Small packers of food and household goods still stack cartons by hand. They buy their lines from a regional line builder, which wants a palletizing robot arm delivered as one unit with its gripper and controls. The builder's own fitters service it, so drives and bearings must be catalogue goods. It will take 100 machines a year.

The robot takes cartons from a conveyor and stacks them on a pallet a quarter turn away. A hand truck sets the pallet down, and it must land in the same place each time. The halls are dry apart from washed floors, at 5 to 40 °C, with board dust in the air. The customer fences the cell and allows floor anchors.

The maker is a machine builder with machining and welding shops. Its mills travel 1,000 mm, and all tooling together may cost US$20,000.

| Need | Target or limit |
|---|---|
| Payload | 20 kg carton, gripper not counted |
| Cartons | 300 × 200 to 600 × 400 mm, 100 to 300 mm high, closed tops |
| Pallet | 1,200 × 800 × 144 mm |
| Stack | to 1.6 m, pallet included |
| Pick point | 1.9 m from the robot's upright axis, conveyor 700 mm high |
| Rate | 8 cartons a minute |
| Floor space beside the pallet | 2.0 × 0.8 m, controls included |
| Mass | 650 kg at most |
| Supply | 3 × 220 V, 5 kW; air at 6 bar |
| Tool face | ISO 9409-1-63-4-M6 |
| Safety | ISO 10218-1; load sinks 10 mm at most in a stop |
| Cost to build | US$16,000 |

# The design

**The far bottom corner sets the links**

A gantry would need columns around pallet and conveyor, and 2.0 × 0.8 m of floor rules that out. An arm it is, and I stand it on its own control cabinet, so that pedestal and controls share one footprint. That puts the shoulder 1,488 mm above the floor.

The place that asks for the longest links is the far corner of the first layer. A 100 mm carton there has its top at 244 mm and its centre 1,487 mm from the waist. The gripper hangs 317 mm below the wrist pin and 140 mm outside it, so the pin must be 1,347 out and 927 below the shoulder. With two equal links of 1,050 mm the boom then stands 4° above level. With 950 it would dip 4° below.

The pallet lies lengthwise along the cabinet, with its near face 700 mm before the waist. The nearest low carton then asks the forearm for 112° below level, of the 120° I allow. A welded corner guide on two rods from the deck makes the pallet land there, and a sensor looks through its bar.

**Keeping weight off the elbow**

Cartons stay level, so four axes are enough. A six-axis arm would add two drives, at the wrist where they weigh most, and the cost aim has no room for them. Two parallelograms keep the wrist level instead. Their arms are 245 and 160 mm long, at angles that stay at least 15° and 20° from flat.

A forearm drive at the elbow would put about 20 kg there (servo 10, reducer 10), or 20 × 9.81 × 1.05 = 206 N m on the boom's drive. I put both drives in the turret and turn the forearm through a 200 mm crank and a rod.

The controller keeps the angle between boom and forearm within 30 to 150°, backed by pads at 26 and 153°. At 26° the forearm drive's peak pushes the rod with 1,960 / (0.2 × sin 26°) = 22 kN. A 32 × 6 tube has an Euler load of 82 kN; I count on 56 after allowing for crookedness. The rod ends bear 42.5, and the worst push, a run-in at the forearm's upper stop, is 34.

By my estimate 60 kg hang on the elbow with a carton gripped. With the boom's own weight that is about 720 N m when the boom is level. The drive gives 7.7 × 129 × 0.78 = 775 N m, rated at 770, which leaves little for acceleration. Two spring balancers pull from the turret to the elbow, each with 1 kN on a lever of 182 mm, and take off 364. At 0.5 g upward the drive then needs 1.5 × 720 − 364 = 716 N m.

The forearm's drive carries about 415 N m at rest, or 620 at 0.5 g, so it gets the same servo and reducer. Sharing them serves the cost aim.

At the waist, 0.5 g at the full reach of 2.17 m is 2.3 rad/s². On an estimated 270 kg m² that is 620 N m, against 810 from a third 2 kW servo through 135 to 1. The reducer is rated at 980. Nine M12 screws, at 50 kN each and friction 0.15, hold 9 × 50 × 0.15 × 0.071 = 4.8 kN m against a peak of 2.4. This reducer is hollow, so conduit and motor cables pass up a tube of 52 mm bore. Its servo hangs off centre in the cabinet and drives it through a pair of gears.

A gear pair of our own would not be catalogue goods, so I take stock gears of module 3 with 15 and 55 teeth, on 105 mm centres. Their dealer bores and faces them to fit motor and reducer. With the reducer they give 36.75 × 55 / 15 = 135 to 1. Module 2 with 25 and 80 teeth would fit the same centres, but at 118 to 1 the waist could hit its stop with 670 J instead of 510. At the servo's peak of 23 N m the teeth push with 23 / 0.0225 = 1,022 N, which bends the pinion's with 1,022 / (20 × 3 × 0.29) = 59 MPa. At the rated 7.7 N m the flanks see 330 MPa, of the 470 or so that C45 bears for good; the peak's 570 come only in hard stops.

The tool axis has a 400 W servo on a 50 to 1 strain-wave unit. Its 39 N m turn the largest carton's 0.9 kg m² briskly.

**Links from small patterns**

A boom cast in one piece would need a long pattern and core. I weld cast A356 ends to 6061 box tube, 80 × 80 × 8 for the boom and 80 × 60 × 8 for the forearm. At the hub's weld the peak torque bends the boom with about 1,960 × 780 / 1,050 = 1,456 N m, or 31 MPa. The hanging forearm also twists it when the waist accelerates at peak torque, by an estimated 1.5 kN m. That is 1,500,000 / (2 × 72² × 8) = 18 MPa in a closed box; an open section would be far too soft. A run-in at the waist's stop bends the weld with 70 MPa, where welded 6061 yields at about 105. Its twist comes on top; that sum and the weld's fatigue have still to be worked out before release.

Bearing seats are cut after welding. The axes are 1,050 apart and the mill travels 1,000, so the link stays in one fixture, which is shifted along the table.

Base, turret table and cheeks are sand-cast iron, where weight costs the drives little. At 100 a year sand patterns suit the tooling money and dies do not. They ask for about 2° of draft and about 3 mm of stock on machined faces. Shafts and pins are turned from 42CrMo4.

**Gripping board**

Cartons vary, so I use foam over two vacuum chambers with 72 holes, each behind a 1 mm throttle that limits the leak where no carton lies. The smallest carton covers 54 of them. Holding 20 kg at 1.5 g takes 294 N, and 294 / (54 × 314 mm²) is 0.17 bar.

**The cabinet**

Walls of 10 mm plate would need no posts, but 2.5 m² of them weigh 200 kg. A tube frame has 40 kg of 2 mm skin and 34 of posts. At an estimated 500 kg for the machine, plate would leave only 24 kg under the mass limit, so I take the frame. The base stands on a 20 mm top plate with a milled seat. Castors carry the far end, so the machine can be steered into place once its deck end is lifted. At work, four M16 anchors hold the deck's feet.

Filtered air enters low and leaves high: 180 m³/h carry off 700 W at 12 K.

**When it runs into its stops**

At full speed and reach the waist carries ½ × 270 × 1.94² = about 510 J. A stiff stop would pass the blow into boom and reducer. Mine is a mild-steel blade that bends about 40 mm, at a mean of 13 kN, and is then changed. One weakness remains: if the forearm hangs square to the boom in such a run-in, the fork's fillets may yield, and fork and elbow bearings must be checked before restarting. Damage overlooked there could drop the forearm on a fitter, so before release the fork must be strengthened until it stays below yield in that blow. The twist that the blow puts into it has to be worked out first, and from that the height and fillets of its arms; the rear rod passes 1 mm beside the near one, which can't grow thicker. The model still has the weaker fork.

**Assembly and service**

The frame is welded and painted first and takes its controls; then the base, with the waist reducer already in it, is bolted on. Each cheek gets its reducer and link on the bench before it is bolted to the table. Drive rod, forearm, bell crank with the rear rod, wrist, front rod, balancers and gripper follow, with the service panel last. The balancers go on with the boom upright, where each spring presses only 0.2 kN. The arm's conduit follows the levelling rods, and a hood on the wrist stores a loop of each motor lead, so the plugs can be reached. To change an arm reducer its cheek must come off, which is slow.

**Against the brief**

- Payload: to be tested. At 0.5 g the boom's drive needs 716 of its rated 770 N m, which is too close on estimated masses; these must first be added up part by part.
- Cartons: to be tested, as leakage with uncovered holes is uncertain.
- Pallet and stack: met. In the first layer the near edge leaves 3° of boom travel and the far corner 4°, and a 300 mm carton clears a 1.6 m stack with the boom at about 110° of 135°.
- Pick point: met; a 100 mm carton there puts the wrist pin 1,799 mm from the shoulder, and the links reach 2 × 1,050 × cos 15° = 2,028 mm.
- Rate: to be tested. Two quarter turns take 3.3 s of the 7.5, leaving 4.2 for lifting, gripping and releasing.
- Floor space: missed in depth. Cabinet and deck take 1.70 × 0.66 m over regulator and feet, but from the deck's back to the pallet's face it is 1.03 m. A pallet 230 mm nearer would ask the forearm for 126°. Before release the line builder must be asked whether 1.03 m can be had, as 0.8 would take a different arm.
- Mass: about 500 kg by estimate, to be weighed.
- Supply: not shown. 13 A is 4.95 kVA, but the four motors' rated power adds up to 6.4 kW; the draw over a cycle must be worked out, then measured. Air: the ejector runs from a 6 bar regulator.
- Dust and heat: filtered, and 52 °C inside on a 40 °C day; to be measured. The drives' data sheets must allow that at their load, or the cabinet needs more air. Starting at 5 °C is to be tested.
- Washed floors: not shown. The fan's opening begins 218 mm up, and its filter must be rated for splashes or get a hood.
- Tool face: met, with a 63 mm circle, four M6 and a 40 mm recess.
- Safety: missed as long as the fork may yield in a run-in. Two contactors and the drives' torque-off channels drop together; conformity is to be assessed. Suppressors close the brakes in 25 to 45 ms. Free fall for 45 ms would be ½ × 9.81 × 0.045² = 9.9 mm, before the brakes' slip. Rotors and balancers slow it, so I expect 5 mm of sinking; that has to be calculated with the slip, and to be tested.
- Catalogue drives and bearings: met by servos, reducers, bearings and the waist's stock gears; a spare gear needs the same boring and facing.
- Cost and tooling: not costed; both must be priced before release. Shared drives, passive levelling, sand castings, stock tube and laser-cut sheet serve them.

design.py (build123d, millimetres) builds the pieces and their assembly, and ends with product, the parts list, where each made piece names the folder of its shop programs. Its other words: bodies: what moves as one, the first standing still; joins: how the copies of a body hold; joints: a tree, each at 0 in the pose drawn; loops: pins that close a linkage; couples: gears, screws, belts and cables; springs: their two ends; cables: drawn only; order: each copy with the way it comes from, and how far; show: about six seconds of the product at work; yearly: how many are made in a year; spec: the ratings, loads, sizes and flows of such a product; drives: what moves each axis; tools: tool points with their payload. Part 1 of 6:

FILE: design.py
"""Four-axis parallel-link palletizing robot, 20 kg, with its control cabinet and foam vacuum gripper."""

import math
from functools import cache
from types import SimpleNamespace as Sizes

from build123d import *


def polar(r, angle):
    return r * math.cos(math.radians(angle)), r * math.sin(math.radians(angle))


def ring(pcd, count, phase=0, about=(0, 0)):
    return [tuple(a + b for a, b in zip(about, polar(pcd / 2, phase + 360 * k / count))) for k in range(count)]


def grid(xs, ys):
    return [(x, y) for k, x in enumerate(xs) for y in (ys[::-1] if k % 2 else ys)]


def both(v):
    return [-v, v]


def row(pitch, count):
    return [pitch * (k - (count - 1) / 2) for k in range(count)]


def turned(start, outside, inside=(), edge=0.5, lip=None):
    """A round piece from z = start upward: steps of (diameter, z where it ends) outside and inside, its edge chamfer, and the z of a corner that enters a lip seal."""
    return Sizes(start=start, end=outside[-1][1], outside=outside, inside=inside, edge=edge, lip=lip)


# Metric screws: pitch, tap drill, clearance hole, ISO 4762 head and key, counterbore, ISO 7380 head
PITCH = {3: 0.5, 4: 0.7, 5: 0.8, 6: 1, 8: 1.25, 10: 1.5, 12: 1.75, 16: 2, 18: 1, 20: 1.5, 22: 1.5, 25: 1.5, 28: 1.5, 13.16: 1.337}
TAP_DRILL = {3: 2.5, 4: 3.3, 5: 4.2, 6: 5, 8: 6.8, 10: 8.5, 12: 10.2, 16: 14, 18: 17, 20: 18.5, 25: 23.5, 13.16: 11.8}
CLEAR = {3: 3.4, 4: 4.5, 5: 5.5, 6: 6.6, 8: 9, 10: 11, 12: 13.5, 16: 18, 20: 20.5, 22: 22.5}
HEAD = {3: 5.5, 4: 7, 5: 8.5, 6: 10, 8: 13, 10: 16, 12: 18, 16: 24}
KEY = {3: 2.5, 4: 3, 5: 4, 6: 5, 8: 6, 10: 8, 12: 10, 16: 14}
SINK = {4: 8, 5: 10, 6: 11, 8: 15, 10: 18, 12: 20, 16: 26}
BUTTON = {4: (7.6, 2.2, 2.5), 5: (9.5, 2.75, 3), 6: (10.5, 3.3, 4)}
TAPPING = Sizes(d=4.2, length=13, head=8, high=3.5, pilot=3.3)  # pan-head screw for thin sheet
RIVET_NUT = turned(-10, [(6, 0), (9, 1)], [(4, -5.5), (4.7, 1)], edge=0.2)  # M4, for walls of 0.5 to 3
RIVET_HOLE = RIVET_NUT.outside[0][0]
G14 = 13.16  # ISO 228 G1/4
FIT = 0.04  # play of a pilot or a slip fit, off the shaft
LEAD, SEAL_LEAD = 0.5, 1  # lead-in chamfer, and that for an O-ring
LIP_LEAD = (2, 5)  # DIN 3760 lead-in on a shaft: depth and length
PRESS = 0.02  # a pressed pin's hole is reamed this much under size
PILOT_PLAY = 0.5  # between a pilot's end and the floor of its seat
DRAFT = 2
STOCK = 3  # machining stock on castings
CORD, GLAND_DEPTH, GLAND_WIDTH = 2, 1.5, 2.7  # O-rings and their grooves

# Axes and links
CAB_TOP, MOUNT_SINK = 1100, 1.5  # the base stands on a milled seat
MOUNT_Z = CAB_TOP - MOUNT_SINK
SHOULDER_H = 390
BOOM_L = 1050
FOREARM_L = BOOM_L
CRANK_L = 200  # also the forearm's tail
REAR_ANGLE = 30
REAR_PIN = polar(245, REAR_ANGLE)  # rear levelling arm, on turret and bell crank
FRONT_PIN = polar(160, 140)  # front levelling arm, on bell crank and wrist
ANCHOR = (0, 185)  # balancers' pins above the shoulder
TOOL_OFFSET = 140
WAIST_ANGLE, BOOM_ANGLE, FOREARM_ANGLE = 76, 15, 90
WAIST_RANGE, BOOM_RANGE, FOREARM_RANGE, TOOL_RANGE = 165, (0, 135), (-15.5, 120), 360
ROD_PLANE, CHEEK_PLANE, BALANCER_PLANE = 68, 86, 125  # from the arm's middle plane

# Bought drive units
SERVO = Sizes(square=130, flange=15, pcd=145, screw=8, pilot=110, pilot_h=5, shaft=22, shaft_l=55, shoulder=8, end_screw=6, key=6, key_l=36, key_z=32,
              length=172, notch=42, cap=94, cap_l=33, wall=3, journal=25, bearing=52, bearing_w=15, bearings_z=(-18, -129), room=110, rotor=62,
              stator_z=(-108, -24), brake_z=(-164, -136), encoder=56, power_z=-122, signal_z=-190)
SMALL_SERVO = Sizes(square=60, flange=8, pcd=70, screw=5, pilot=50, pilot_h=3, shaft=14, shaft_l=30, shoulder=4, end_screw=5, key=5, key_l=20, key_z=17,
                    length=100, notch=19, cap=54, cap_l=20, wall=2, journal=17, bearing=30, bearing_w=7, bearings_z=(-9, -71), room=50, rotor=28,
                    stator_z=(-60, -13), brake_z=(-94, -76), encoder=35, power_z=-77, signal_z=None)
ARM_RV = Sizes(od=190, flange=16, pcd=175, screws=16, screw=8, pilot=160, pilot_h=6, room=142, out=140, out_z=69, out_pcd=100, out_screws=9, out_screw=10,
               centre=36, crank_r=38, spur=57, pillar_r=47, hollow=0, ratio=129)
WAIST_RV = Sizes(od=250, flange=24, pcd=230, screws=10, screw=10, pilot=210, pilot_h=6, room=190, out=186, out_z=65, out_pcd=142, out_screws=9, out_screw=12,
                 centre=72.1, crank_r=64, spur=51, pillar_r=68, hollow=61, ratio=36.75)
RV_BEARING, RV_OUT_FLANGE, RV_NOSE, RV_CRANK, RV_PILLAR, RV_SPUR_W, RV_THREAD = (12, 10), 24, 8, 20, 22, 9, 20
RV_BACK = -4  # rear face of the carrier
WAVE = Sizes(od=107, flange=16, pcd=96, screws=8, screw=5, pilot=67, pilot_h=3, body=86, spline=64, ring_z=(24, 39), out=72, out_z=43, out_pcd=60, ratio=50)
OUTPUT_RECESS = 4  # each link sits this deep on its reducer's output
DOWEL, DOWEL_L = 10, 24  # ISO 2338
# Table, hub and crank are placed by their pilots, each cheek by a round dowel; a diamond pin, relieved along the line to that pilot or dowel, only clocks them
DIAMOND_LANDS, DIAMOND_SEAT = DOWEL - FIT, DOWEL_L / 2 + PILOT_PLAY  # across the lands, and how deep it is pressed in
SOCKET_H, POWER_SOCKET, SIGNAL_SOCKET, POWER_PLUG_L, SIGNAL_PLUG_L, PLUG_NECK, PLUG_NUT = 16, 28, 18, 62, 52, 34, 10
FLAT_SOCKET, FLAT_SOCKETS, FLAT_PLUG = (14, 16, 5), both(10), Sizes(size=(18, 22, 16), skirt=4, neck=9, reach=18, outlet=7)  # on the wrist motor

# Ball bearings (bore, outside, width, inner ring), taper roller bearing 32008 and DIN 472 circlips (groove, thickness)
B6004, B6005, B6204, B6814 = (20, 42, 12, 27), (25, 47, 12, 32), (20, 47, 14, 28.6), (70, 90, 10, 76)
TAPER = Sizes(bore=40, od=68, seat=67.96, width=19, cup=14.5, race=(57, 64))
CIRCLIP = {42: (44.5, 1.75), 47: (49.5, 1.75), 68: (71, 2.5)}
CLIP_PLAY = 0.1
INPUT_SEAL, TUBE_SEAL, ELBOW_SEAL = (40, 55, 8), (60, 80, 8), (50, 68, 8)  # DIN 3760

# End stops: a polyurethane pad meets a radial face; on the arm stops a dowel takes the blow and two screws its tilt
PAD, PAD_SCREWS, PAD_SCREW, PAD_GRIP = (40, 50, 20), grid([0], both(14)), 5, 6
PAD_THREAD, FORK_PAD_THREAD = 7, 11
STOP_DOWEL, STOP_DOWEL_L, STOP_DOWEL_DEPTH = 20, 35, 19
# Mastering: a gauge pin passes through cheek and link with the boom upright and the forearm level; at J4 a gauge lies in two notches
BOOM_ZERO, CRANK_ZERO, ZERO_PIN, ZERO_R, ZERO_LAG = 90, 0, 8, 118, 9.5
ZERO_NOTCH = 2.5

# Base and waist
BASE_D, BASE_FLANGE, BASE_DRUM, BASE_H, BASE_SPOT = 410, 20, 264, 75, 18.5
BASE_TURN = 150  # heading of the waist motor
BASE_ROOM, BASE_FLOOR, BASE_BORE = 180, 26, 66  # gear room
BASE_RIB = Sizes(width=14, top=62, reach=192, angles=(0, 90, 180))  # the stop block stands in the fourth quarter
BASE_SCREWS, BASE_SPOT_D = ring(356, 4, 45), 34
BASE_DOWEL_ANGLE = 67.5
BASE_DOWELS = ring(356, 2, BASE_DOWEL_ANGLE)  # a round and a diamond pin
BASE_DRAIN = Sizes(angle=247.5, z=33, plug=10, thread=12, depth=48)  # through the drum's wall, outside the cabinet
GEAR_BEARING_Z, SEAL_DEPTH, BASE_MOTOR_THREAD = BASE_FLOOR - B6814[2], 9, 17
MODULE, PINION_TEETH, WHEEL_TEETH, BACKLASH = 3, 15, 55, 0.1  # stock gears, bored and faced to fit
MOTOR_OFFSET = MODULE * (PINION_TEETH + WHEEL_TEETH) / 2
PINION_ROOM, PINION_ROOM_H, PINION_WALL, PINION_FACE = 54, 64, 8, 26
PINION = turned(SERVO.shoulder, [(36, PINION_FACE), (MODULE * (PINION_TEETH + 2), SERVO.shaft_l + 1)], [(SERVO.shaft, SERVO.shaft_l + 1)])
PINION_WASHER = turned(0, [(34, 3)], [(CLEAR[6], 3)])
KEYWAY_TO = SERVO.shaft / 2 + 2.8  # DIN 6885
WHEEL_Z, WHEEL_W, WHEEL_BORE, WHEEL_SCREWS, WHEEL_SINK = 33, 20, 75, ring(92, 6), 9
WHEEL = turned(0, [(MODULE * (WHEEL_TEETH + 2), WHEEL_W)], [(WHEEL_BORE, WHEEL_W)])
# The waist's stop is a blade of mild steel that bends in a run-in, and is then changed with its pads. Full speed, reach and load bring 510 J; 530 would take 39 to 47 mm at 18 to 13 kN;
# the boom's root sees 3.8 kN m at most (110 MPa in the hub, 70 in its weld) where its reducer bears 4.3
STOP_R, STOP_BLOCK, STOP_SCREWS, STOP_SCREW = 176, Sizes(width=40, length=104, foot=20, height=113, blade=15, root=9, pad_z=87), grid([0], both(36)), 16
STRIKER = Sizes(r=(152, BASE_D / 2), height=26, screws=grid([163, 191], [0]), screw=10, dowel=[(177, 0)])
STRIKER_FLANK = 180 - WAIST_RANGE - 0.5  # the pads are met half a degree past the range
FLAG, FLAG_DROP, FLAG_SCREWS, FLAG_THREAD = (70, 72, 3), 24, grid(both(14), [0]), 9  # hangs on the striker, outside the stop's pads and the home sensor
HOME_ANGLE, HOME_R, HOME_PAD = 158, 169, 60
HOME_BRACKET = Sizes(t=5, width=40, foot=42, height=86, heel=-25, foot_holes=grid([4], both(11)), wall_holes=[(0, 52), (0, 64), (10, 28)], wall_hole=3)
HOME_SENSOR = (8, 20, 40)
LEAD_CLIP = Sizes(width=10, tab=1.5)  # holds the sensor's lead to the bracket, below all that turns

# Turret
TABLE_D, TABLE_T, TABLE_GROOVE, TABLE_GROOVE_DEPTH = BASE_D, 28, (104, 142), 10
TABLE_Z = BASE_H + WAIST_RV.out_z
TABLE_SINK, TABLE_NIPPLE = 13, polar(53, 60)
TUBE_BORE, TUBE_TRACK = 52, 24  # the seal runs on the hardened end
CABLE_TUBE = turned(-TABLE_Z - TABLE_T, [(TUBE_SEAL[0] - FIT, 0), (88, 5)], [(TUBE_BORE, 5)], lip=-TABLE_Z - TABLE_T)
TUBE_GUARD = Sizes(bore=47, length=16, collar=56, height=5)  # keeps the cables off the steel
CABLE_TUBE_SCREWS, CABLE_TUBE_THREAD = ring(76, 4, 45), 13
FOOT_Y = TABLE_Z + TABLE_T - SHOULDER_H
CHEEK_R, CHEEK_T, CHEEK_SEAT, CHEEK_WELL, CHEEK_SEAT_D, CHEEK_EDGE = 130, 38, 14, 214, 194, 9
CHEEK_CROWN, HORN_R = (22, 124, 25), 27
HORN_THROATS = (CHEEK_R + 60, -12, -60), (100, 165, -40)
CHEEK_FOOT = Sizes(half=124, t=24, reach=80, screw_z=64, screws=[-82, -28, 28, 82], dowels=both(112), dowel_z=19, land=102, land_z=51, gusset=(112, 14, 112))
LAND_R = 10  # ends of the land under the foot screws' heads
LAND_ENDS = grid(both(CHEEK_FOOT.land - LAND_R), [FOOT_Y + CHEEK_FOOT.t + LAND_R])
CHEEK_PORT, CHEEK_PORT_D, CHEEK_PORT_EDGE = (0, -160), 40, 2  # the motor's cables pass here
POWER, SIGNAL, LEAD_D, WIRE, SENSOR_LEAD, HOSE = 11, 7, 5.5, 4, 3, 10  # cables and hoses
PORT_CABLES, BUNG_L = ((POWER, 0, 7), (SIGNAL, 0, -8)), 14  # diameter and place in the port's grommet
# Hub and crank meet their pads a degree past each end of their range: 17 kN at peak torque, 45 in a run-in at full speed
ARM_STOP = Sizes(angle=-67.5, half=30, pad_r=116, pad_z=39, back=146, height=64, screws=grid([120], both(22)), screw=12, sink=13, thread=22, dowel=[(122, 0)])
BOOM_STOP, CRANK_STOP = 180 - ARM_STOP.angle, 360 + ARM_STOP.angle  # as each cheek sees it
HUB_EARS, CRANK_EARS = ((stop + ARM_STOP.half - 360 - (low - 1), stop - ARM_STOP.half - (high + 1)) for stop, (low, high) in ((BOOM_STOP, BOOM_RANGE), (CRANK_STOP, FOREARM_RANGE)))
EAR = Sizes(r=134, tip=4, back=12, span=15, throat=10)
LUG_T, LUG_HALF, LUG_FOOT, LUG_R, LUG_SCREWS, LUG_SINK, REBATE_R = 20, 35, 112, 20, grid(both(18), [127]), 5, 9
APRON = Sizes(t=3, width=2 * CHEEK_PLANE - 4, foot=32, height=112, heel=-128, foot_holes=grid([-107], both(55)), notch=(36, 55))
CONDUIT_CLAMP = Sizes(x=155, z=96, half=(30, 50, 18), screws=grid([0], both(16.5)), sink=6)  # DIN 3015-1 size 3; it parts the waist's twist from the boom's loop
CONDUIT_BRACKET = Sizes(t=5, width=44, foot=42, height=CONDUIT_CLAMP.z + 27, heel=CONDUIT_CLAMP.half[2], foot_holes=grid([47], both(11)),
                        wall_holes=[(x, CONDUIT_CLAMP.z + y) for x, y in CONDUIT_CLAMP.screws], wall_hole=6)
ADAPTER_T, ADAPTER_SINK, ADAPTER_THREAD = 26, 9, 12
ADAPTER_PORT_Z, ADAPTER_PORT_R, ADAPTER_PORT_D, ADAPTER_PORT_THREAD, ADAPTER_PORT_DEPTH = -15, 70, 4, 8, 33
ADAPTER = turned(-ADAPTER_T, [(200, 0)], [(SERVO.pilot + 2 * GLAND_WIDTH, GLAND_DEPTH - ADAPTER_T), (SERVO.pilot, -19), (46, -15), (INPUT_SEAL[1], -6.5), (ARM_RV.pilot, 0)])
INPUT_GEAR = turned(SERVO.shoulder - ADAPTER_T, [(INPUT_SEAL[0], -5), (34, 34), (18, 44)], [(SERVO.shaft, 30), (CLEAR[6], 44)])
SEAT_PLANE = CHEEK_PLANE + CHEEK_SEAT + ARM_RV.flange
OUTPUT_PLANE = SEAT_PLANE - ARM_RV.out_z

# Boom and forearm: cast ends welded to box tubes. Rows: place along the link, half height, far side, near side, corner radius
BOOM_TUBE, FOREARM_TUBE = (80, 80, 8, 12), (80, 60, 8, 10)  # height, width, wall, corner
SPIGOT_L, SPIGOT_PLAY = 18, 0.5
WELD_BEVEL = 7  # the tubes are welded right through onto their spigots and dressed flush; the grooves are drawn unfilled
WELD_VENT, WELD_VENT_AT = 3, 100  # lets the hot air out of a tube as its second end is welded
HUB_R, HUB_FACE, HUB_END, HUB_WELL, HUB_WELL_Z = 88, -14, 270, 122, -25
HUB_CORNERS = (5, 14)  # the drive tube passes the large one as the arm stretches
HUB_WASHER = (10.5, 20, 2)  # ISO 7089
HUB_WEB = Sizes(far=-47, near=-23, nose=(115, 0, 20))  # the rib that runs out into the two stop ears
HUB_ROWS = [(15, 82, -44, -19, 8), (70, 76, -45, -13, 10), (120, 60, -44, 3, 12), (170, 47, -42, 20, 12), (220, 41, -41, 35, 12),
            (HUB_END, 40, -41, 41, 12), (HUB_END + SPIGOT_L + STOCK, 40, -41, 41, 12)]
HUB_CORE = [(125, 42, -30, -9, 8), (170, 33, -29, 6, 8), (220, 27, -27, 21, 8), (HUB_END, 24, -24, 24, 8), (HUB_END + SPIGOT_L + 2 * STOCK, 24, -24, 24, 8)]
FORK_END, FORK_R, FORK_GAP, FORK_FACE = -280, 43, 33, 47
# The fork's arms carry the boom's twist as the waist swings the hanging forearm. The far arm holds the shaft's sleeve and is the thicker; the rear rod passes the near one
SLEEVE_FACE, FORK_FILLET = -57, 7
FORK_ROWS = [(FORK_END - SPIGOT_L - STOCK, 40, -41, 41, 12), (FORK_END, 40, -41, 41, 12), (-230, 42, -51, 49, 10), (-170, 43, -58, 52, 6), (-110, 43, -58, 52, 6),
             (-55, 42, -58, 50, 8), (0, 40, -57.5, 47.5, 8)]
FORK_CORE = [(FORK_END - SPIGOT_L - 2 * STOCK, 24, -24, 24, 8), (-240, 24, -24, 24, 8), (-206, 14, -24, 24, 8)]
FORK_NOSE, FORK_ROOT = (-162, 0, 11), (-244, 45)  # the web between the arms, pointed to clear the forearm
HEAD_END, HEAD_R, TAIL_TIP = 105, 50, (-223, 0, 42)
TAIL_SLOT, TAIL_FACE, TAIL_SPOT = 17.5, 29, 46
TAIL_POCKET = [(-228, -12, 18), (-72, -20, 15), (-36, 95, 0), (-310, 95, 0), (-310, 12, 0), (-258, -4, 0)]  # open to the rear for the drive rod
FOREARM_CORE, FOREARM_CORE_L = (52, 32), 52
EYE_END, EYE_R = -100, 35

# Pivots
ELBOW_SHIM = CIRCLIP[TAPER.od][1]
ELBOW_RING = ELBOW_SHIM / 2 + TAPER.width
ELBOW_SLEEVE = turned(SLEEVE_FACE - 8, [(80, SLEEVE_FACE), (ELBOW_SEAL[0] - FIT, -ELBOW_RING)], [(TAPER.bore + FIT, -ELBOW_RING)], lip=-ELBOW_RING)
SLEEVE_SCREWS, SLEEVE_THREAD = ring(66, 4, 45), 14
ELBOW_NUT = (35, 52, 9)  # KMK 7
PAIR_GAP = 21  # between two 6005
PAIR_L = PAIR_GAP + 2 * B6005[2]
BELL = Sizes(hub=31, boss=37, tip=22, pad=17, z=(52, 104), web=88, seat=55, crotch=(4, 58, -16))
EYE_SEAT = BALANCER_PLANE - B6204[2] / 2
SHAFT_END = BALANCER_PLANE + B6204[2] / 2 - 0.5
ELBOW_SHAFT = turned(-SHAFT_END, [(B6204[0], -EYE_SEAT), (28, -77), (ELBOW_NUT[0], -64), (32, -61), (TAPER.bore, ELBOW_RING), (ELBOW_SEAL[0] - FIT, FORK_FACE + 2),
                                  (31, BELL.seat), (B6005[0], BELL.seat + PAIR_L - 0.5), (B6204[0], SHAFT_END)], lip=ELBOW_RING)
ELBOW_SPACER = turned(BELL.seat + PAIR_L, [(31, EYE_SEAT - 4), (27, EYE_SEAT)], [(B6204[0] + 0.1, EYE_SEAT)], edge=0.3)
END_CAP = turned(0, [(27, 1), (36, 5)], [(CLEAR[8], 5)])
PIN_D, PIN_SEAT, PIN_THREAD, SHORT, LONG = 20, 5, 20, 6, 12
SHORT_SPACER, LONG_SPACER = (turned(0, [(27, length)], [(PIN_D + 0.1, length)], edge=0.3) for length in (SHORT, LONG))
ROD_PIN, ANCHOR_PIN = (turned(0.5 - PIN_SEAT, [(PIN_D, grip), (26, grip + 1), (33, grip + 4)], [(CLEAR[8], grip - 2), (14, grip + 4)]) for grip in (SHORT + 2 * B6004[2], LONG + B6204[2]))
INNER_SPACER = turned(0, [(31, PAIR_GAP)], [(B6005[0] + 0.2, PAIR_GAP)], edge=0.3)
OUTER_SPACER = turned(0, [(B6005[1] - 0.1, PAIR_GAP)], [(41, PAIR_GAP)], edge=0.3)
PRELOAD_RING = turned(-ELBOW_SHIM / 2, [(47, ELBOW_SHIM / 2)], [(TAPER.bore + 0.2, ELBOW_SHIM / 2)], edge=0.3)  # faced to suit its two bearings; one width here
SHOULDER_STEP = 6  # a bearing's shoulder is this much narrower than its seat
ROD_END = Sizes(bore=20, ball=34.93, width=25, eye=18, head=46, reach=77, thread=33, neck=27.5, flats=30)  # ISO 12240-4, M20 x 1.5
BALL_FACE = ROD_END.width / 2
CRANK_R, CRANK_TIP, CRANK_Z = 78, 30, (BALL_FACE + LONG, OUTPUT_PLANE + OUTPUT_RECESS)
CRANK_SEAT, CRANK_SINK, CRANK_THROAT = 32, (40, 3), (*polar(100, 105), -20)
# The solid pin is pressed in from behind, up to its head. A run-in gives 550 MPa in its journal and 260 at the crank, of the 750 that it bears
CRANK_PIN = turned(0.5 - BALL_FACE, [(PIN_D - FIT, BALL_FACE), (27, BALL_FACE + 2), (CRANK_SEAT + 2 * PRESS, CRANK_Z[1] - CRANK_SINK[1]), (CRANK_SINK[0] - 2, CRANK_Z[1] - 0.5)])
CRANK_PIN_THREAD = 14
TAIL_BORE, WRIST_BORE, WRIST_FACE = 25, 32, 50
TAIL_PIN = turned(-20, [(PIN_D - FIT, BALL_FACE), (TAIL_BORE - FIT, TAIL_FACE), (44, TAIL_FACE + 4)])
TAIL_BUSH = turned(-TAIL_FACE - 4, [(44, -TAIL_FACE), (TAIL_BORE - FIT, -BALL_FACE)], [(CLEAR[10], -21), (PIN_D, -BALL_FACE)])
WRIST_SHAFT = turned(-34, [(B6005[0], PAIR_L / 2), (WRIST_BORE - FIT, WRIST_FACE), (44, WRIST_FACE + 4)])
WRIST_BUSH = turned(-WRIST_FACE - 4, [(44, -WRIST_FACE), (WRIST_BORE - FIT, -PAIR_L / 2)], [(CLEAR[10], -35), (B6005[0] + FIT, -PAIR_L / 2)])
SHAFT_THREAD = 22

# Rods and spring balancers
REAR_TUBE, FRONT_TUBE, ROD_EYE = (40, 30, 2.5, 5), (30, 30, 2.5, 5), Sizes(r=29, width=32, reach=55)
CLIP, CLIP_AXIS, CONDUIT = (44, 30, 14), 21, 25  # no wider than the rod, which the crank passes
CLIP_STRAP, CLIP_GRIP, CLIP_SCREWS = 18, 4, grid(both(15), [0])
CLIP_PLACES = {REAR_TUBE: row(345, 3), FRONT_TUBE: [x - 60 for x in row(285, 3)]}
CLIP_HOLES = {tube: [(place + x, y) for place in places for x, y in CLIP_SCREWS] for tube, places in CLIP_PLACES.items()}
# A stay on the bell crank's rear arm lies behind the conduit and holds it midway between the two rods' pins
STAY = Sizes(r=205, heading=167, reach=135, width=32, t=4, pad=(44, 22), z=BELL.z[1] + 4)
STAY_SCREWS, STAY_CLIP_SCREWS = ring(22, 2, REAR_ANGLE - STAY.heading), [(STAY.reach + x, y) for x, y in CLIP_SCREWS]
STAY_SEAT = Plane(Pos(*polar(STAY.r, REAR_ANGLE), STAY.z) * Rot(0, 0, STAY.heading))
ROUND_TUBE, NUT_H = (25, 4), 10
DRIVE_TUBE = (32, 6)  # it buckles at 56 kN; J3's peak torque pushes with 22, and a run-in at the forearm's upper stop with 34
STUD_THREAD, STUD_IN, STUD_COLLAR = 40, 26, 8
STUD, ROD_STUD = (turned(-25, [(d - 2 * wall - 0.3, 0), (d, STUD_COLLAR), (17.5, STUD_COLLAR + 3), (20, STUD_COLLAR + STUD_THREAD)], edge=1) for d, wall in (ROUND_TUBE, DRIVE_TUBE))
STUD_OUT = STUD.end - STUD_IN
DRIVE_TUBE_L = BOOM_L - 2 * (ROD_END.reach + STUD_OUT)
DRAIN_AT = 28  # a vent just past each stud also drains the plating bath
BALANCER_EYE = Sizes(r=33, width=28, reach=68, shank=15, thread=29)
BARREL, BARREL_L = (55, 2), 690
BARREL_PLUG = BARREL[0] - 2 * BARREL[1] - 0.3
BARREL_CAP = turned(-STUD_IN - 6, [(20, -9), (17.5, -6), (BARREL[0], 0), (BARREL_PLUG, 19)], edge=1)
BARREL_START = BALANCER_EYE.reach + 6
CROSS_PIN, CROSS_PIN_Z = 8, 11
GUIDE_SEAT = 28
GUIDE_BUSH = (ROUND_TUBE[0] + 0.1, GUIDE_SEAT + 0.05, 20)  # ISO 3547
GLAND = turned(-16, [(BARREL_PLUG, 0), (BARREL[0], 6)], [(GUIDE_SEAT, 4), (26, 6)])
LINER, LINER_L = (50.8, 1.6), BARREL_L - BARREL_CAP.end + GLAND.start - 0.5  # greased; it guides spring and seat
PISTON = turned(0, [(LINER[0] - 2 * LINER[1] - 0.5, 26)], [(20, 26)], edge=1)
PLUNGER_L = 616
SPRING = Sizes(wire=6, od=45, coils=54, free=645)  # 4.1 N/mm, 1 kN with the boom level

# Wrist
WRIST = Sizes(half=48, front=-193, pad=-190.5, bottom=-40, heel=-84, ear=32, lug=26, brow=(-173, 78, 20), gap=33, edge=8, boss=23)
WRIST_ROOM = Sizes(x=(-182, -106), half=35, top=85, window=(80, 42), window_y=20)
WRIST_SLOT = [(70, -75, 0), (70, 165, 0), (-215, 165, 0), (-215, 94, 0), (-122, 69, -25), (-97, -75, 0)]
WRIST_SCREWS, WRIST_THREAD, WAVE_THREAD, SMALL_SERVO_THREAD = grid(both(44), both(41)), 18, 12, 10
WRIST_PLATE, WRIST_PLATE_T, WRIST_PLATE_CORNER = 108, 20, 12
COVER, COVER_SCREWS = (64, 112, 6), grid(both(27), both(36))
HOOD = Sizes(width=42, height=38, edge=3, room=(34, 92, 34), corner=7, axis=20, threads=(25, 20))  # holds a loop of each motor lead, so that it comes off far enough to unplug them
HOOD_WALL = (COVER[1] - HOOD.room[1]) / 2
INLET = turned(-HOOD_WALL, [(HOOD.threads[0], 0), (31, 26)], [(20, 26)], edge=1)
FLANGE_T = 14
TOOL_PILOT, TOOL_SCREWS, TOOL_DOWEL = 40, ring(63, 4, 45), (31.5, 0)  # ISO 9409-1-63-4-M6
TOOL_FLANGE = turned(-3, [(80, FLANGE_T)], [(WAVE.out, 0), (25, FLANGE_T - 6), (TOOL_PILOT, FLANGE_T)])
FLANGE_SCREWS, FLANGE_SINK, FLANGE_DOWEL = ring(WAVE.out_pcd, 8, 22.5), 6, (-WAVE.out_pcd / 2, 0)
PLATE_NOTCH, FLANGE_NOTCH = ((0, (width + ZERO_PIN) / 2 - ZERO_NOTCH) for width in (WRIST_PLATE, TOOL_FLANGE.outside[0][0]))

# Gripper
CAGE_TOP, CAGE_SPIGOT, POSTS = (116, 150, 10), 4, grid(both(45), both(62))
CAGE_H, POST_SEAT = 105, (12, 3)
GRIPPER_POST, POST_THREAD = turned(0, [(16, CAGE_H), (POST_SEAT[0] - 0.1, CAGE_H + POST_SEAT[1] - PILOT_PLAY)]), 16
SWIVEL = Sizes(at=(0, -60), d=28, axis=18, height=33, reach=30, bore=16, aim=-30)  # the tool conduit's elbow on the cage plate
YOKE, YOKE_SINK, YOKE_WINDOW, YOKE_WINDOWS = (200, 280, 10), 6.5, (130, 36), grid([0], both(102))
CHAMBER = Sizes(length=276, width=140, height=57, wall=4, roof=5, y=72, ledge=(20, 20), foot=(14, 13), groove=(2, 6), grooves=both(10))
CHAMBER_SCREWS, CHAMBER_PORT, CHAMBER_THREAD = grid(both(85), both(58)), (-120, 0), 12
CAP_T, CAP_SINK, CAP_EDGE, CAP_SCREWS = 11, 5.5, 1.5, grid(both(62), both(21))
GASKET_T, GASKET_GAP = 1, 0.85
FOAM_T, FOAM_HOLE, THROTTLE, SUCTION_HOLES = 18, 20, 1, grid(row(30, 9), row(30, 4))
EJECTOR, EJECTOR_PORT_Z, EJECTOR_INLET = (96, 56, 56), 46, (-3, 36)  # it lies flat, so that a key reaches the flange's screws
FITTING_H = 21

# Cabinet and its deck
CAB_LEFT, CAB_RIGHT, CAB_FOOT, CAB_HALF, CAB_BOTTOM, CAB_KNEE = -900, 230, 130, 250, 110, 650
TOP_T, SKIN, FLOOR_T = 20, 2, 2.5
RAIL, SILL, POST = (50, 90, 3, 5), (60, 60, 3, 5), (50, 50, 5, 7)  # box tubes: width, height, wall, corner
SILL_TOP, RAIL_BOTTOM = CAB_BOTTOM + SILL[1], CAB_TOP - TOP_T - RAIL[1]
POST_L, POST_MID = RAIL_BOTTOM - SILL_TOP, (RAIL_BOTTOM + SILL_TOP) / 2
POST_X = [CAB_LEFT + SKIN + POST[0] / 2, -300, CAB_FOOT - SKIN - POST[0] / 2]
POST_Y, POST_HOLES, PANEL_SCREW, PANEL_HOLE = CAB_HALF - SKIN - POST[0] / 2, row(330, 3), 5, 6.5
TOP_CUTOUT, TOP_BORE, MOUNT_D = SERVO.square + 8, 80, BASE_D + 4
HANGER = Sizes(thread=6, length=9.5, d=8, shoulder=10, head=13, height=5.5, hole=14, z=375)  # the service panel hangs behind two heads until it is lifted
HANGERS, PANEL_LIFT = grid(POST_X[::2], [POST_MID + HANGER.z]), 4
HANDLE, HANDLES = Sizes(span=120, d=10, height=40, bend=15, thread=12), grid([-760, 40], [720])
CLAMP_Z, CLAMP_T, CLAMP_TONGUE, CLAMP_HOLE = 350, 5, 90, 60  # holds the waist's bundle, which twists over the 0.93 m above it: 180 degrees a metre
CONDUIT_AT, POWER_AT, SIGNAL_AT = (9, 0), (-6, 14), (-16, 5)  # places in that bundle
BUNDLE = ((CONDUIT, *CONDUIT_AT), *[(d, x, side * y) for d, (x, y) in ((POWER, POWER_AT), (SIGNAL, SIGNAL_AT)) for side in (1, -1)])
DECK_X, DECK_HALF, DECK_T = (-60, 650), 330, 5
DECK_FOOT, DECK_FOOT_HOLE = (120, 60, CAB_BOTTOM - DECK_T - RAIL[1]), (35, 18)  # takes an M16 floor anchor
GUIDE, GUIDE_FACE, GUIDE_WING, GUIDE_RODS = (50, 120, 3, 5), 700, 350, grid(both(215), [0])  # the corner in which the pallet stands, so far before the waist
GUIDE_X = (-(DECK_X[1] - DECK_X[0]) / 2, (DECK_X[1] - DECK_X[0]) / 2 + GUIDE[0])
GUIDE_SENSOR, GUIDE_WINDOW = [(305, 0)], 20  # the sensor looks through the bar at the pallet's corner block
GUIDE_COLLAR = turned(0, [(60, 8), (40, 20)], [(CLEAR[10], 6), (25.1, 20)])
GUIDE_ROD, GUIDE_THREAD = turned(GUIDE_COLLAR.inside[0][1], [(25, GUIDE_FACE - GUIDE[0] - DECK_HALF)], edge=1), 26
LEAD_PLATE, LEAD_PLATE_SCREWS, LEAD_HOLE = (120, 56, 3), grid(both(48), [15]), 25
CRUSH_TUBE, CRUSH_TUBE_L, CRUSH_HOLE = (16, 2.5), RAIL[0] - RAIL[2] + 1, 16.5  # takes the guide screw's force through the rail
CASTOR = Sizes(x=-800, y=200, plate=(100, 85, 4), holes=grid(both(40), both(30)), wheel=75, tread=32, trail=28, axle=12)
CASTOR_BAR = (120, 2 * CAB_HALF - 10, 10)
CASTOR_H = CAB_BOTTOM - CASTOR_BAR[2]
# Filtered air comes in low, before the drives, and leaves high, behind the braking resistors: 700 W warm 180 m3/h by 12 K
FILTER = Sizes(grille=255, t=6, cutout=224, depth=28, screws=grid(both(119), both(119)), slot=(200, 8), slots=row(14, 15))
FILTERS, FAN = [(-620, 330), (-150, 840)], Sizes(d=200, depth=105, hub=80, bars=row(12, 15))
STOP_AT, SWITCH_AT, MAINS_AT, AIR_AT = (-130, 340), (-130, 230), (-130, -340), (-70, -340)  # on the left end panel
RELEASE_AT, SELECTOR_AT, SOCKETS_AT = (-130, 110), (-70, 110), grid([-130, -70, -10], [-20])  # sockets for pendant, guard and conveyor
SWITCH_BODY, SWITCH_PLATE, SWITCH_SCREWS = (54, 54, 68), (90, 90, 5), grid(both(36), both(36))
BACKPLATE = (616, 700, 4)
BACKPLATE_SCREWS = grid(both((POST_X[1] - POST_X[0]) / 2), POST_HOLES)
# Switchgear on the backplate: width, height, depth and places
GEAR = {"Servo drive": ((90, 170, 180), [(-220, 210), (-110, 210), (0, 210)]), "Wrist drive": ((50, 170, 180), [(90, 210)]), "Controller": ((100, 170, 110), [(200, 210)]),
        "Safety relay": ((45, 100, 110), [(110, -30)]), "Power supply": ((60, 125, 110), [(210, -30)]), "Control breaker": ((36, 85, 70), [(45, -30)]),
        "Encoder battery": ((22, 60, 22), grid([-250 + 30 * k for k in range(4)], [-230])),
        "Distribution block": ((90, 80, 50), [(-75, -230)]), "Contactor": ((55, 85, 95), [(70, -230), (10, -230)]), "Mains filter": ((60, 130, 70), [(140, -230)]), "Breaker": ((54, 85, 70), [(210, -230)])}
GEAR_EAR, GEAR_FOOT, TERMINAL = 8, 4, (22, 10)
RESISTOR, RESISTORS = (60, 335, 30), grid([-120, -30, 60], [0])  # on a plate of their own in the right bay, J1's furthest from the drives
RESISTOR_PLATE, RESISTOR_PLATE_SCREWS = (446, 400, 3), grid(both((POST_X[2] - POST_X[1]) / 2), both(POST_HOLES[2] / 2))
PLATE_SPACER = (5.3, 12, BACKPLATE[2])  # that plate laps the backplate, shares two of its holes, and stands as far off the right post
JUNCTION, JUNCTION_AT = (110, 110, 70), (2, 9)
REGULATOR, REGULATOR_AT = (60, 130, 60), (90, -270)  # outside, on the left end panel
HOME_WAY, SENSOR_WAY, SENSOR_WAY_D = polar(228, BASE_TURN + HOME_ANGLE), (30, -140), 20  # holes for the sensors' leads
EARTH_STUD, EARTH_AT, FLOOR_EARTH, DOOR_EARTH = (6, 15), (255, -325), (-780, -90), (-825, 340)  # on backplate, frame and service panel
EARTH_WASHER, EARTH_LUG = (6.4, 11, 0.7), (6.4, 14, 1)
BOARD_PLUGS, BOARD_SUPPLY = grid(row(32, 4), [29]), (52, -33)
BOARD, BOARD_AT, BOARD_HOLES, STANDOFF = (150, 90, 1.6), (-90, -20), grid(row(70, 3), both(40)), 10

ELBOW_AT = polar(BOOM_L, 180 - BOOM_ANGLE)
BALANCER_L = math.dist(ANCHOR, ELBOW_AT)
PISTON_AT = BALANCER_L - BALANCER_EYE.reach - STUD_OUT - PLUNGER_L - STUD_COLLAR
SPRING_L = BARREL_START + BARREL_L + GLAND.start - PISTON_AT

ON, UNDER = (Align.CENTER, Align.CENTER, Align.MIN), (Align.CENTER, Align.CENTER, Align.MAX)
FLIP = Rot(180, 0, 0)
CENTRE = [(0, 0)]


# ---------------------------------------------------------------- sketches and features that many pieces use


def at(points, z=0, below=False):
    """Places on a face at height z that looks up, or down."""
    return Locations(*[Pos(x, y, z) * (FLIP if below else Pos()) for x, y in points])


def bore(d, depth, lead=0):
    Cylinder(d / 2, depth, align=UNDER, mode=Mode.SUBTRACT)
    if lead:
        Cone(d / 2, d / 2 + lead, lead, align=UNDER, mode=Mode.SUBTRACT)


def spot_face(d, height=12):
    Cylinder(d / 2, height, align=ON, mode=Mode.SUBTRACT)


def tapped(d, depth):
    """A blind thread, drilled three pitches deeper."""
    bore(d, depth)
    bore(TAP_DRILL[d], depth + 3 * PITCH[d])


def counterbored(d, sink, depth):
    bore(CLEAR[d], depth)
    bore(SINK[d], sink)


def bearing_seat(d, mouth, shoulder, length, far):
    """A seat bored from z = mouth down to its shoulder, with a circlip's groove above the bearings."""
    with at(CENTRE, mouth):
        bore(d, mouth - shoulder, LEAD)
        bore(d - SHOULDER_STEP, mouth - far)
    with at(CENTRE, shoulder + length):
        spot_face(CIRCLIP[d][0], CIRCLIP[d][1] + CLIP_PLAY)


def pin_seat():
    bore(PIN_D, PIN_SEAT, LEAD)
    tapped(8, PIN_THREAD)


def flank(start, steps, edge, side, lip=None):
    """(r, z) along the outside (side 1) or the bore (side -1) of a round piece, with its proud corners chamfered."""
    points, z = [], start
    for k, (d, end) in enumerate(steps):
        rise = [side * (d - steps[j][0]) / 2 if 0 <= j < len(steps) else 2 * edge for j in (k - 1, k + 1)]
        sizes = [max(0, min(edge, v / 2, 0.3 * (end - z))) for v in rise]
        (a, a_long), (b, b_long) = (LIP_LEAD if size and side > 0 and place == lip else (size, size) for size, place in zip(sizes, (z, end)))
        points += [(d / 2 - side * a, z)] * bool(a) + [(d / 2, z + a_long), (d / 2, end - b_long)] + [(d / 2 - side * b, end)] * bool(b)
        z = end
    return points


def half_section(piece):
    inside = flank(piece.start, piece.inside, piece.edge, -1) or [(0, piece.start), (0, piece.end)]
    return radial(inside[:1] + flank(piece.start, piece.outside, piece.edge, 1, piece.lip) + inside[:0:-1])


def radial(points, rounds=()):
    """A half section through (r, z), with rounds as (index of the corner, radius)."""
    with BuildSketch(Plane.XZ) as section:
        Polygon(*points, align=None)
        for k, radius in rounds:
            fillet(section.vertices().sort_by_distance((*points[k], 0))[0], radius)
    return section.sketch


def wrap(arcs, plane=Plane.XY):
    """An outline of arcs (x, y, r), counter-clockwise, and their tangents. r = 0 is a corner, r < 0 a throat."""
    runs = []
    for (x0, y0, r0), (x1, y1, r1) in zip(arcs, arcs[1:] + arcs[:1]):
        out = math.atan2(y1 - y0, x1 - x0) - math.acos((r0 - r1) / math.hypot(x1 - x0, y1 - y0))
        normal = Vector(math.cos(out), math.sin(out))
        runs.append((Vector(x0, y0) + normal * r0, Vector(x1, y1) + normal * r1))
    with BuildSketch(plane) as outline:
        with BuildLine():
            for (a, b), (c, _) in zip(runs, runs[1:] + runs[:1]):
                Line(a, b)
                if (c - b).length > 1e-6:
                    TangentArc(b, c, tangent=b - a)
        make_face()
    return outline.sketch


def crowned(x, half, far, near, corner):
    """A link's section at x: a round-cornered box whose sides fall away from the parting by the draft."""
    fall = half * math.tan(math.radians(0.75 * DRAFT))
    with BuildSketch(Plane.YZ.offset(x)) as section:
        Polygon((0, far), (half, far + fall), (half, near - fall), (0, near), (-half, near - fall), (-half, far + fall), align=None)
        fillet([v for v in section.vertices() if abs(v.X) > 1], corner)
    return section.sketch


def box_section(tube, plane=Plane.YZ):
    w, h, wall, corner = tube
    with BuildSketch(plane) as section:
        RectangleRounded(w, h, corner)
        RectangleRounded(w - 2 * wall, h - 2 * wall, corner - wall, mode=Mode.SUBTRACT)
    return section.sketch


def spigot_size(tube):
    w, h, wall, corner = tube
    return w - 2 * wall - SPIGOT_PLAY, h - 2 * wall - SPIGOT_PLAY, corner - wall + 1


def spigot(part, tube, x, way):
    """Cuts the end beyond x down to a chamfered spigot that enters the tube."""
    shoulder = Plane(origin=(x, 0, 0), x_dir=(0, 1, 0), z_dir=(way, 0, 0))
    with BuildSketch(shoulder) as step:
        Rectangle(2 * tube[0], 2 * tube[1])
        RectangleRounded(*spigot_size(tube), mode=Mode.SUBTRACT)
    extrude(step.sketch, 2 * SPIGOT_L, mode=Mode.SUBTRACT)
    with Locations(shoulder.offset(SPIGOT_L)):
        spot_face(2 * tube[0])
    chamfer(part.faces().sort_by(Axis((0, 0, 0), (way, 0, 0)))[-1].outer_wire().edges(), 2 * LEAD)


def gear_outline(teeth):
    """Involute teeth, 20 degrees, the first on +X."""
    pitch, pressure = MODULE * teeth / 2, math.radians(20)
    base, root, tip = pitch * math.cos(pressure), pitch - 1.25 * MODULE, pitch + MODULE

    def half_tooth(r):
        roll = math.acos(min(1, base / r))
        return math.degrees((math.pi * MODULE / 2 - BACKLASH) / (2 * pitch) + math.tan(pressure) - pressure - math.tan(roll) + roll)

    radii, foot = [max(base, root) + (tip - max(base, root)) * k / 4 for k in range(5)], half_tooth(root)
    with BuildLine() as tooth:
        for side in (-1, 1):
            Spline(*[polar(r, side * half_tooth(r)) for r in radii])
            if base > root:
                Line(polar(root, side * foot), polar(base, side * foot))
        Line(polar(tip, -half_tooth(tip)), polar(tip, half_tooth(tip)))
        Line(polar(root, foot), polar(root, 360 / teeth - foot))
    return Face(Wire([edge.rotate(Axis.Z, 360 * k / teeth) for k in range(teeth) for edge in tooth.edges()]))


def case_screws(unit):
    return ring(unit.pcd, unit.screws, 180 / unit.screws)


def output_screws(unit):
    return ring(unit.out_pcd, unit.out_screws)


def output_dowel(unit):
    return [(-unit.out_pcd / 2, 0)]


def motor_screws(motor, about=(0, 0)):
    return ring(motor.pcd, 4, 45, about)


def swung(points, angle):
    return [tuple((Rot(0, 0, angle) * Pos(x, y)).position)[:2] for x, y in points]


def pad_seats(angle, r, back, z, apex=0):
    """Two faces that look outward, each so far back from a ray that leaves x = apex at that angle to +X."""
    return [Pos(apex, 0) * Rot(0, 0, side * angle) * Pos(r, -side * back, z) * Rot(-90 * side, 0, 0) for side in (1, -1)]


def on_ray(r, angle, radius, side):
    """An arc for wrap, r from the origin, that touches the ray at that angle from its left (1) or right (-1)."""
    return *polar(r, angle + side * math.degrees(math.asin(abs(radius) / r))), radius


def ear(angle):
    """Back and tip of an ear whose radial face at that angle looks counter-clockwise."""
    return [(*polar(EAR.r - EAR.back, angle - EAR.span), EAR.back), on_ray(EAR.r - EAR.tip, angle, EAR.tip, -1)]


def zero_hole(ears, pose=0):
    return [polar(ZERO_R, pose + ears[1] - ZERO_LAG)]


EAR_HOLES = [(x, side) for x, y in zero_hole(HUB_EARS) for side in both(y)]  # one masters J2, both hold the hub on the mill
TABLE_SCREWS = [(x, -y) for y, x in grid(both(CHEEK_PLANE + CHEEK_FOOT.screw_z), CHEEK_FOOT.screws)]
TABLE_DOWELS = grid(CHEEK_FOOT.dowels, both(CHEEK_PLANE + CHEEK_FOOT.dowel_z))
STRIKER_SCREWS, STRIKER_DOWEL = swung(STRIKER.screws, 180), swung(STRIKER.dowel, 180)
TABLE_BRACKET_SCREWS = [(CONDUIT_CLAMP.x + x, y) for x, y in swung(CONDUIT_BRACKET.foot_holes, 90)]
STOP_ANGLE = WAIST_ANGLE - BASE_TURN
BASE_STOP_SCREWS = swung([(STOP_R + x, y) for x, y in STOP_SCREWS], STOP_ANGLE)
BASE_HOME_SCREWS = swung([(HOME_R - x, y) for x, y in HOME_BRACKET.foot_holes], HOME_ANGLE)
BASE_PADS = [(BASE_SCREWS, BASE_SPOT_D), ([polar(HOME_R, HOME_ANGLE)], HOME_PAD)]
YOKE_SCREWS = [(x, y + side) for side in both(CHAMBER.y) for x, y in CHAMBER_SCREWS]
DOWEL_DEPTH = DOWEL_L / 2 + 3
DRAIN_FACE = Plane((*polar(BASE_DRUM / 2, BASE_DRAIN.angle), BASE_DRAIN.z), z_dir=polar(1, BASE_DRAIN.angle))
STOP_FLANKS = pad_seats(0, 0, -STOP_BLOCK.blade / 2, STOP_BLOCK.pad_z)
FLAG_FACE = Plane((STRIKER.r[1], 0, STRIKER.height / 2), (0, 1, 0), (1, 0, 0))
ARM_STOP_FLANKS = pad_seats(ARM_STOP.half, ARM_STOP.pad_r, PAD[2], ARM_STOP.pad_z)
# The pads on the fork's web stop the forearm at 26 degrees to the boom and its tail at 153
WEB_ANGLE = math.degrees(math.atan2(FORK_ROOT[1], FORK_NOSE[0] - FORK_ROOT[0]) - math.asin(FORK_NOSE[2] / math.dist(FORK_ROOT, FORK_NOSE[:2])))
WEB_FLANKS = [Rot(0, 0, 180) * seat for seat in pad_seats(WEB_ANGLE, PAD[0] / 2 + 2, -FORK_NOSE[2], 0, -FORK_NOSE[0])]


def gear_screws(size, place=(0, 0)):
    return [(place[0], place[1] + y) for y in both(size[1] / 2 + GEAR_EAR)]

# ---------------------------------------------------------------- base and waist


@cache
def base_casting():
    top, drum, room = BASE_H + STOCK, BASE_DRUM / 2, BASE_ROOM / 2
    with BuildPart() as part:
        revolve(radial([(BASE_BORE / 2 - 5, -STOCK), (BASE_D / 2, -STOCK), (BASE_D / 2 - 1, BASE_FLANGE), (drum, BASE_FLANGE), (drum - 2, top), (room + 2, top),
                        (room, BASE_FLOOR), (BASE_BORE / 2 - 4, BASE_FLOOR)], [(2, 4), (3, 6), (6, 4)]), Axis.Z)
        for angle in BASE_RIB.angles:
            for z, reach, width in ((BASE_FLANGE - 1, BASE_RIB.reach, BASE_RIB.width), (BASE_RIB.top, drum - 2, BASE_RIB.width - 4)):
                with BuildSketch(Plane.XY.offset(z).rotated((0, 0, angle))):
                    with Locations(((reach + room + 20) / 2, 0)):
                        RectangleRounded(reach - room - 20, width, 4)
            loft()
            fillet(part.edges(Select.NEW), 3)
        boss, roof = PINION_ROOM / 2 + PINION_WALL, PINION_ROOM_H + PINION_WALL
        wall = radial([(0, BASE_FLANGE - 1), (boss + 2, BASE_FLANGE - 1), (boss, roof), (0, roof)], [(2, 5)])  # shuts in the pinion's grease
        revolve(Pos(MOTOR_OFFSET, 0) * Rot(0, 0, -90) * wall, Axis((MOTOR_OFFSET, 0, 0), (0, 0, 1)), 180)
    return part.part


def stop_outline():
    """The stop block's foot and blade, seen along the waist's radius."""
    b, end, side = STOP_BLOCK, STOP_BLOCK.length / 2, STOP_BLOCK.blade / 2
    half = [(end, 0, 0), (end - 2, b.foot - 2, 2), (side + b.root, b.foot + b.root, -b.root), (side, b.height, 0)]
    return wrap(half + [(-y, z, r) for y, z, r in half[::-1]], Plane.YZ)


def stop_land():
    """It runs out over the rim, so that a bent block slides out from under the table."""
    with BuildSketch(Plane(Rot(0, 0, STOP_ANGLE) * Pos(STOP_R + 5, 0, BASE_SPOT))) as outline:
        RectangleRounded(STOP_BLOCK.width + 20, STOP_BLOCK.length + 10, 12)
    return outline.sketch


def make_base():
    with BuildPart() as part:
        add(base_casting())
        Cylinder(BASE_D, BASE_H, align=ON, mode=Mode.INTERSECT)
        with at(CENTRE, BASE_H):
            bore(WAIST_RV.pilot, WAIST_RV.pilot_h + PILOT_PLAY, SEAL_LEAD)
            bore(BASE_BORE, BASE_H)
        with at(CENTRE, BASE_FLOOR):
            bore(B6814[1], B6814[2], LEAD)
        with at(CENTRE, GEAR_BEARING_Z):
            bore(TUBE_SEAL[1], SEAL_DEPTH, SEAL_LEAD)
        with Locations(DRAIN_FACE):
            bore(BASE_DRAIN.plug, BASE_DRAIN.thread)
            bore(TAP_DRILL[BASE_DRAIN.plug], BASE_DRAIN.depth)
        extrude(stop_land(), BASE_FLANGE, mode=Mode.SUBTRACT)
        for places, d in BASE_PADS:
            with at(places, BASE_SPOT):
                spot_face(d)
        for places, d in ((BASE_SCREWS + BASE_STOP_SCREWS, CLEAR[16]), (BASE_DOWELS, DOWEL), (BASE_HOME_SCREWS, 6)):
            with at(places, below=True):
                bore(d, BASE_FLOOR)
        with at(case_screws(WAIST_RV), BASE_H):
            tapped(WAIST_RV.screw, RV_THREAD)
        with at([(MOTOR_OFFSET, 0)], below=True):  # the waist motor hangs here
            bore(SERVO.pilot + 2 * GLAND_WIDTH, GLAND_DEPTH)
            bore(SERVO.pilot, SERVO.pilot_h + PILOT_PLAY)
            bore(PINION_ROOM, PINION_ROOM_H)
        with at(motor_screws(SERVO, (MOTOR_OFFSET, 0)), below=True):
            tapped(SERVO.screw, BASE_MOTOR_THREAD)
    return part.part


def make_waist_pinion():
    with BuildPart() as part:
        extrude(Pos(0, 0, PINION_FACE) * gear_outline(PINION_TEETH), PINION.end - PINION_FACE, dir=(0, 0, 1))
        with at(CENTRE, PINION_FACE):
            Cylinder(PINION.outside[0][0] / 2, PINION_FACE - PINION.start, align=UNDER)
        with Locations(Pos(0, 0, PINION.end), Pos(0, 0, PINION.start) * FLIP):
            bore(SERVO.shaft, PINION_FACE, LEAD)
        Box(KEYWAY_TO, SERVO.key, PINION.end, align=(Align.MIN, Align.CENTER, Align.MIN), mode=Mode.SUBTRACT)
    return part.part


def make_pinion_washer():
    with BuildPart() as part:
        revolve(half_section(PINION_WASHER), Axis.Z)
    return part.part


def make_waist_wheel():
    with BuildPart() as part:
        extrude(gear_outline(WHEEL_TEETH), WHEEL_W, dir=(0, 0, 1))
        with Locations(Pos(0, 0, WHEEL_W), FLIP):
            bore(WHEEL_BORE, WHEEL_W / 2, LEAD)
        with at(WHEEL_SCREWS, below=True):
            counterbored(6, WHEEL_SINK, WHEEL_W)
    return part.part


def make_stop_block():
    with BuildPart() as part:
        extrude(stop_outline(), STOP_BLOCK.width / 2, both=True)
        with at(STOP_SCREWS, STOP_BLOCK.foot):
            bore(CLEAR[STOP_SCREW], STOP_BLOCK.foot)
        with Locations(STOP_FLANKS[0]), at(PAD_SCREWS):
            bore(PAD_SCREW, STOP_BLOCK.blade)
    return part.part


def striker_outline():
    """A wedge whose flanks lie flat on the pads as they meet."""
    angle, pad = math.radians(STRIKER_FLANK), STOP_BLOCK.blade / 2 + PAD[2]
    half = [(x, (pad - x * math.sin(angle)) / math.cos(angle)) for x in STRIKER.r]
    return wrap([(x, y, 0) for x, y in half] + [(x, -y, 0) for x, y in half[::-1]])


def make_striker():
    with BuildPart() as part:
        extrude(striker_outline(), STRIKER.height)
        with at(STRIKER.screws, below=True):
            bore(STRIKER.screw, STRIKER.height)
        with at(STRIKER.dowel, below=True):
            bore(DOWEL, DOWEL_DEPTH, LEAD)
        with Locations(FLAG_FACE), at(FLAG_SCREWS):
            tapped(5, FLAG_THREAD)
    return part.part


def make_home_flag():
    with BuildPart() as part:
        with BuildSketch(), Locations((0, FLAG_DROP)):
            RectangleRounded(*FLAG[:2], 6)
        extrude(amount=FLAG[2])
        with at(FLAG_SCREWS, FLAG[2]):
            bore(CLEAR[5], FLAG[2])
    return part.part


def angle_section(sheet):
    """A sheet bent square, inside radius one thickness: its foot on z = 0, its wall at the heel."""
    t, x = sheet.t, sheet.heel
    return radial([(x, 0), (x + sheet.foot, 0), (x + sheet.foot, t), (x + t, t), (x + t, sheet.height), (x, sheet.height)], [(0, 2 * t), (3, t)])


def angle_bracket(sheet):
    extrude(angle_section(sheet), sheet.width / 2, both=True)
    with at(sheet.foot_holes, sheet.t):
        bore(CLEAR[6], sheet.t)
    with Locations(Plane.YZ.offset(sheet.heel)), at(sheet.wall_holes, sheet.t):
        bore(sheet.wall_hole, sheet.t)


def make_home_bracket():
    with BuildPart() as part:
        angle_bracket(HOME_BRACKET)
    return part.part


# ---------------------------------------------------------------- turret


@cache
def table_casting():
    low, top, (inner, outer) = -OUTPUT_RECESS - STOCK, TABLE_T + STOCK, TABLE_GROOVE
    with BuildPart() as part:
        revolve(radial([(TUBE_SEAL[0] / 2 - 4, low), (inner, low), (inner + 2, TABLE_GROOVE_DEPTH), (outer - 2, TABLE_GROOVE_DEPTH), (outer, low), (TABLE_D / 2 - 1.5, low),
                        (TABLE_D / 2, top), (TUBE_SEAL[0] / 2 - 5.5, top)], [(2, 5), (3, 5), (5, 6)]), Axis.Z)
    return part.part


def make_turret_table():
    through = TABLE_T + OUTPUT_RECESS
    with BuildPart() as part:
        add(table_casting())
        with at(CENTRE, TABLE_T):
            Cylinder(TABLE_D, through, align=UNDER, mode=Mode.INTERSECT)
            bore(TUBE_SEAL[0], through)
            bore(TUBE_SEAL[0] + 2 * GLAND_WIDTH, GLAND_DEPTH)
        with at(CENTRE, -OUTPUT_RECESS, below=True):
            bore(WAIST_RV.out, OUTPUT_RECESS, LEAD)
        with at(output_screws(WAIST_RV), TABLE_T):
            counterbored(WAIST_RV.out_screw, TABLE_SINK, through)
        for places, d in ((TABLE_SCREWS, 12), (TABLE_DOWELS + STRIKER_DOWEL + output_dowel(WAIST_RV), DOWEL - PRESS),
                          (APRON.foot_holes + TABLE_BRACKET_SCREWS + [TABLE_NIPPLE], 6), (STRIKER_SCREWS, CLEAR[STRIKER.screw])):
            with at(places, TABLE_T):
                bore(d, through)
        with at(CABLE_TUBE_SCREWS, TABLE_T):
            tapped(5, CABLE_TUBE_THREAD)
    return part.part
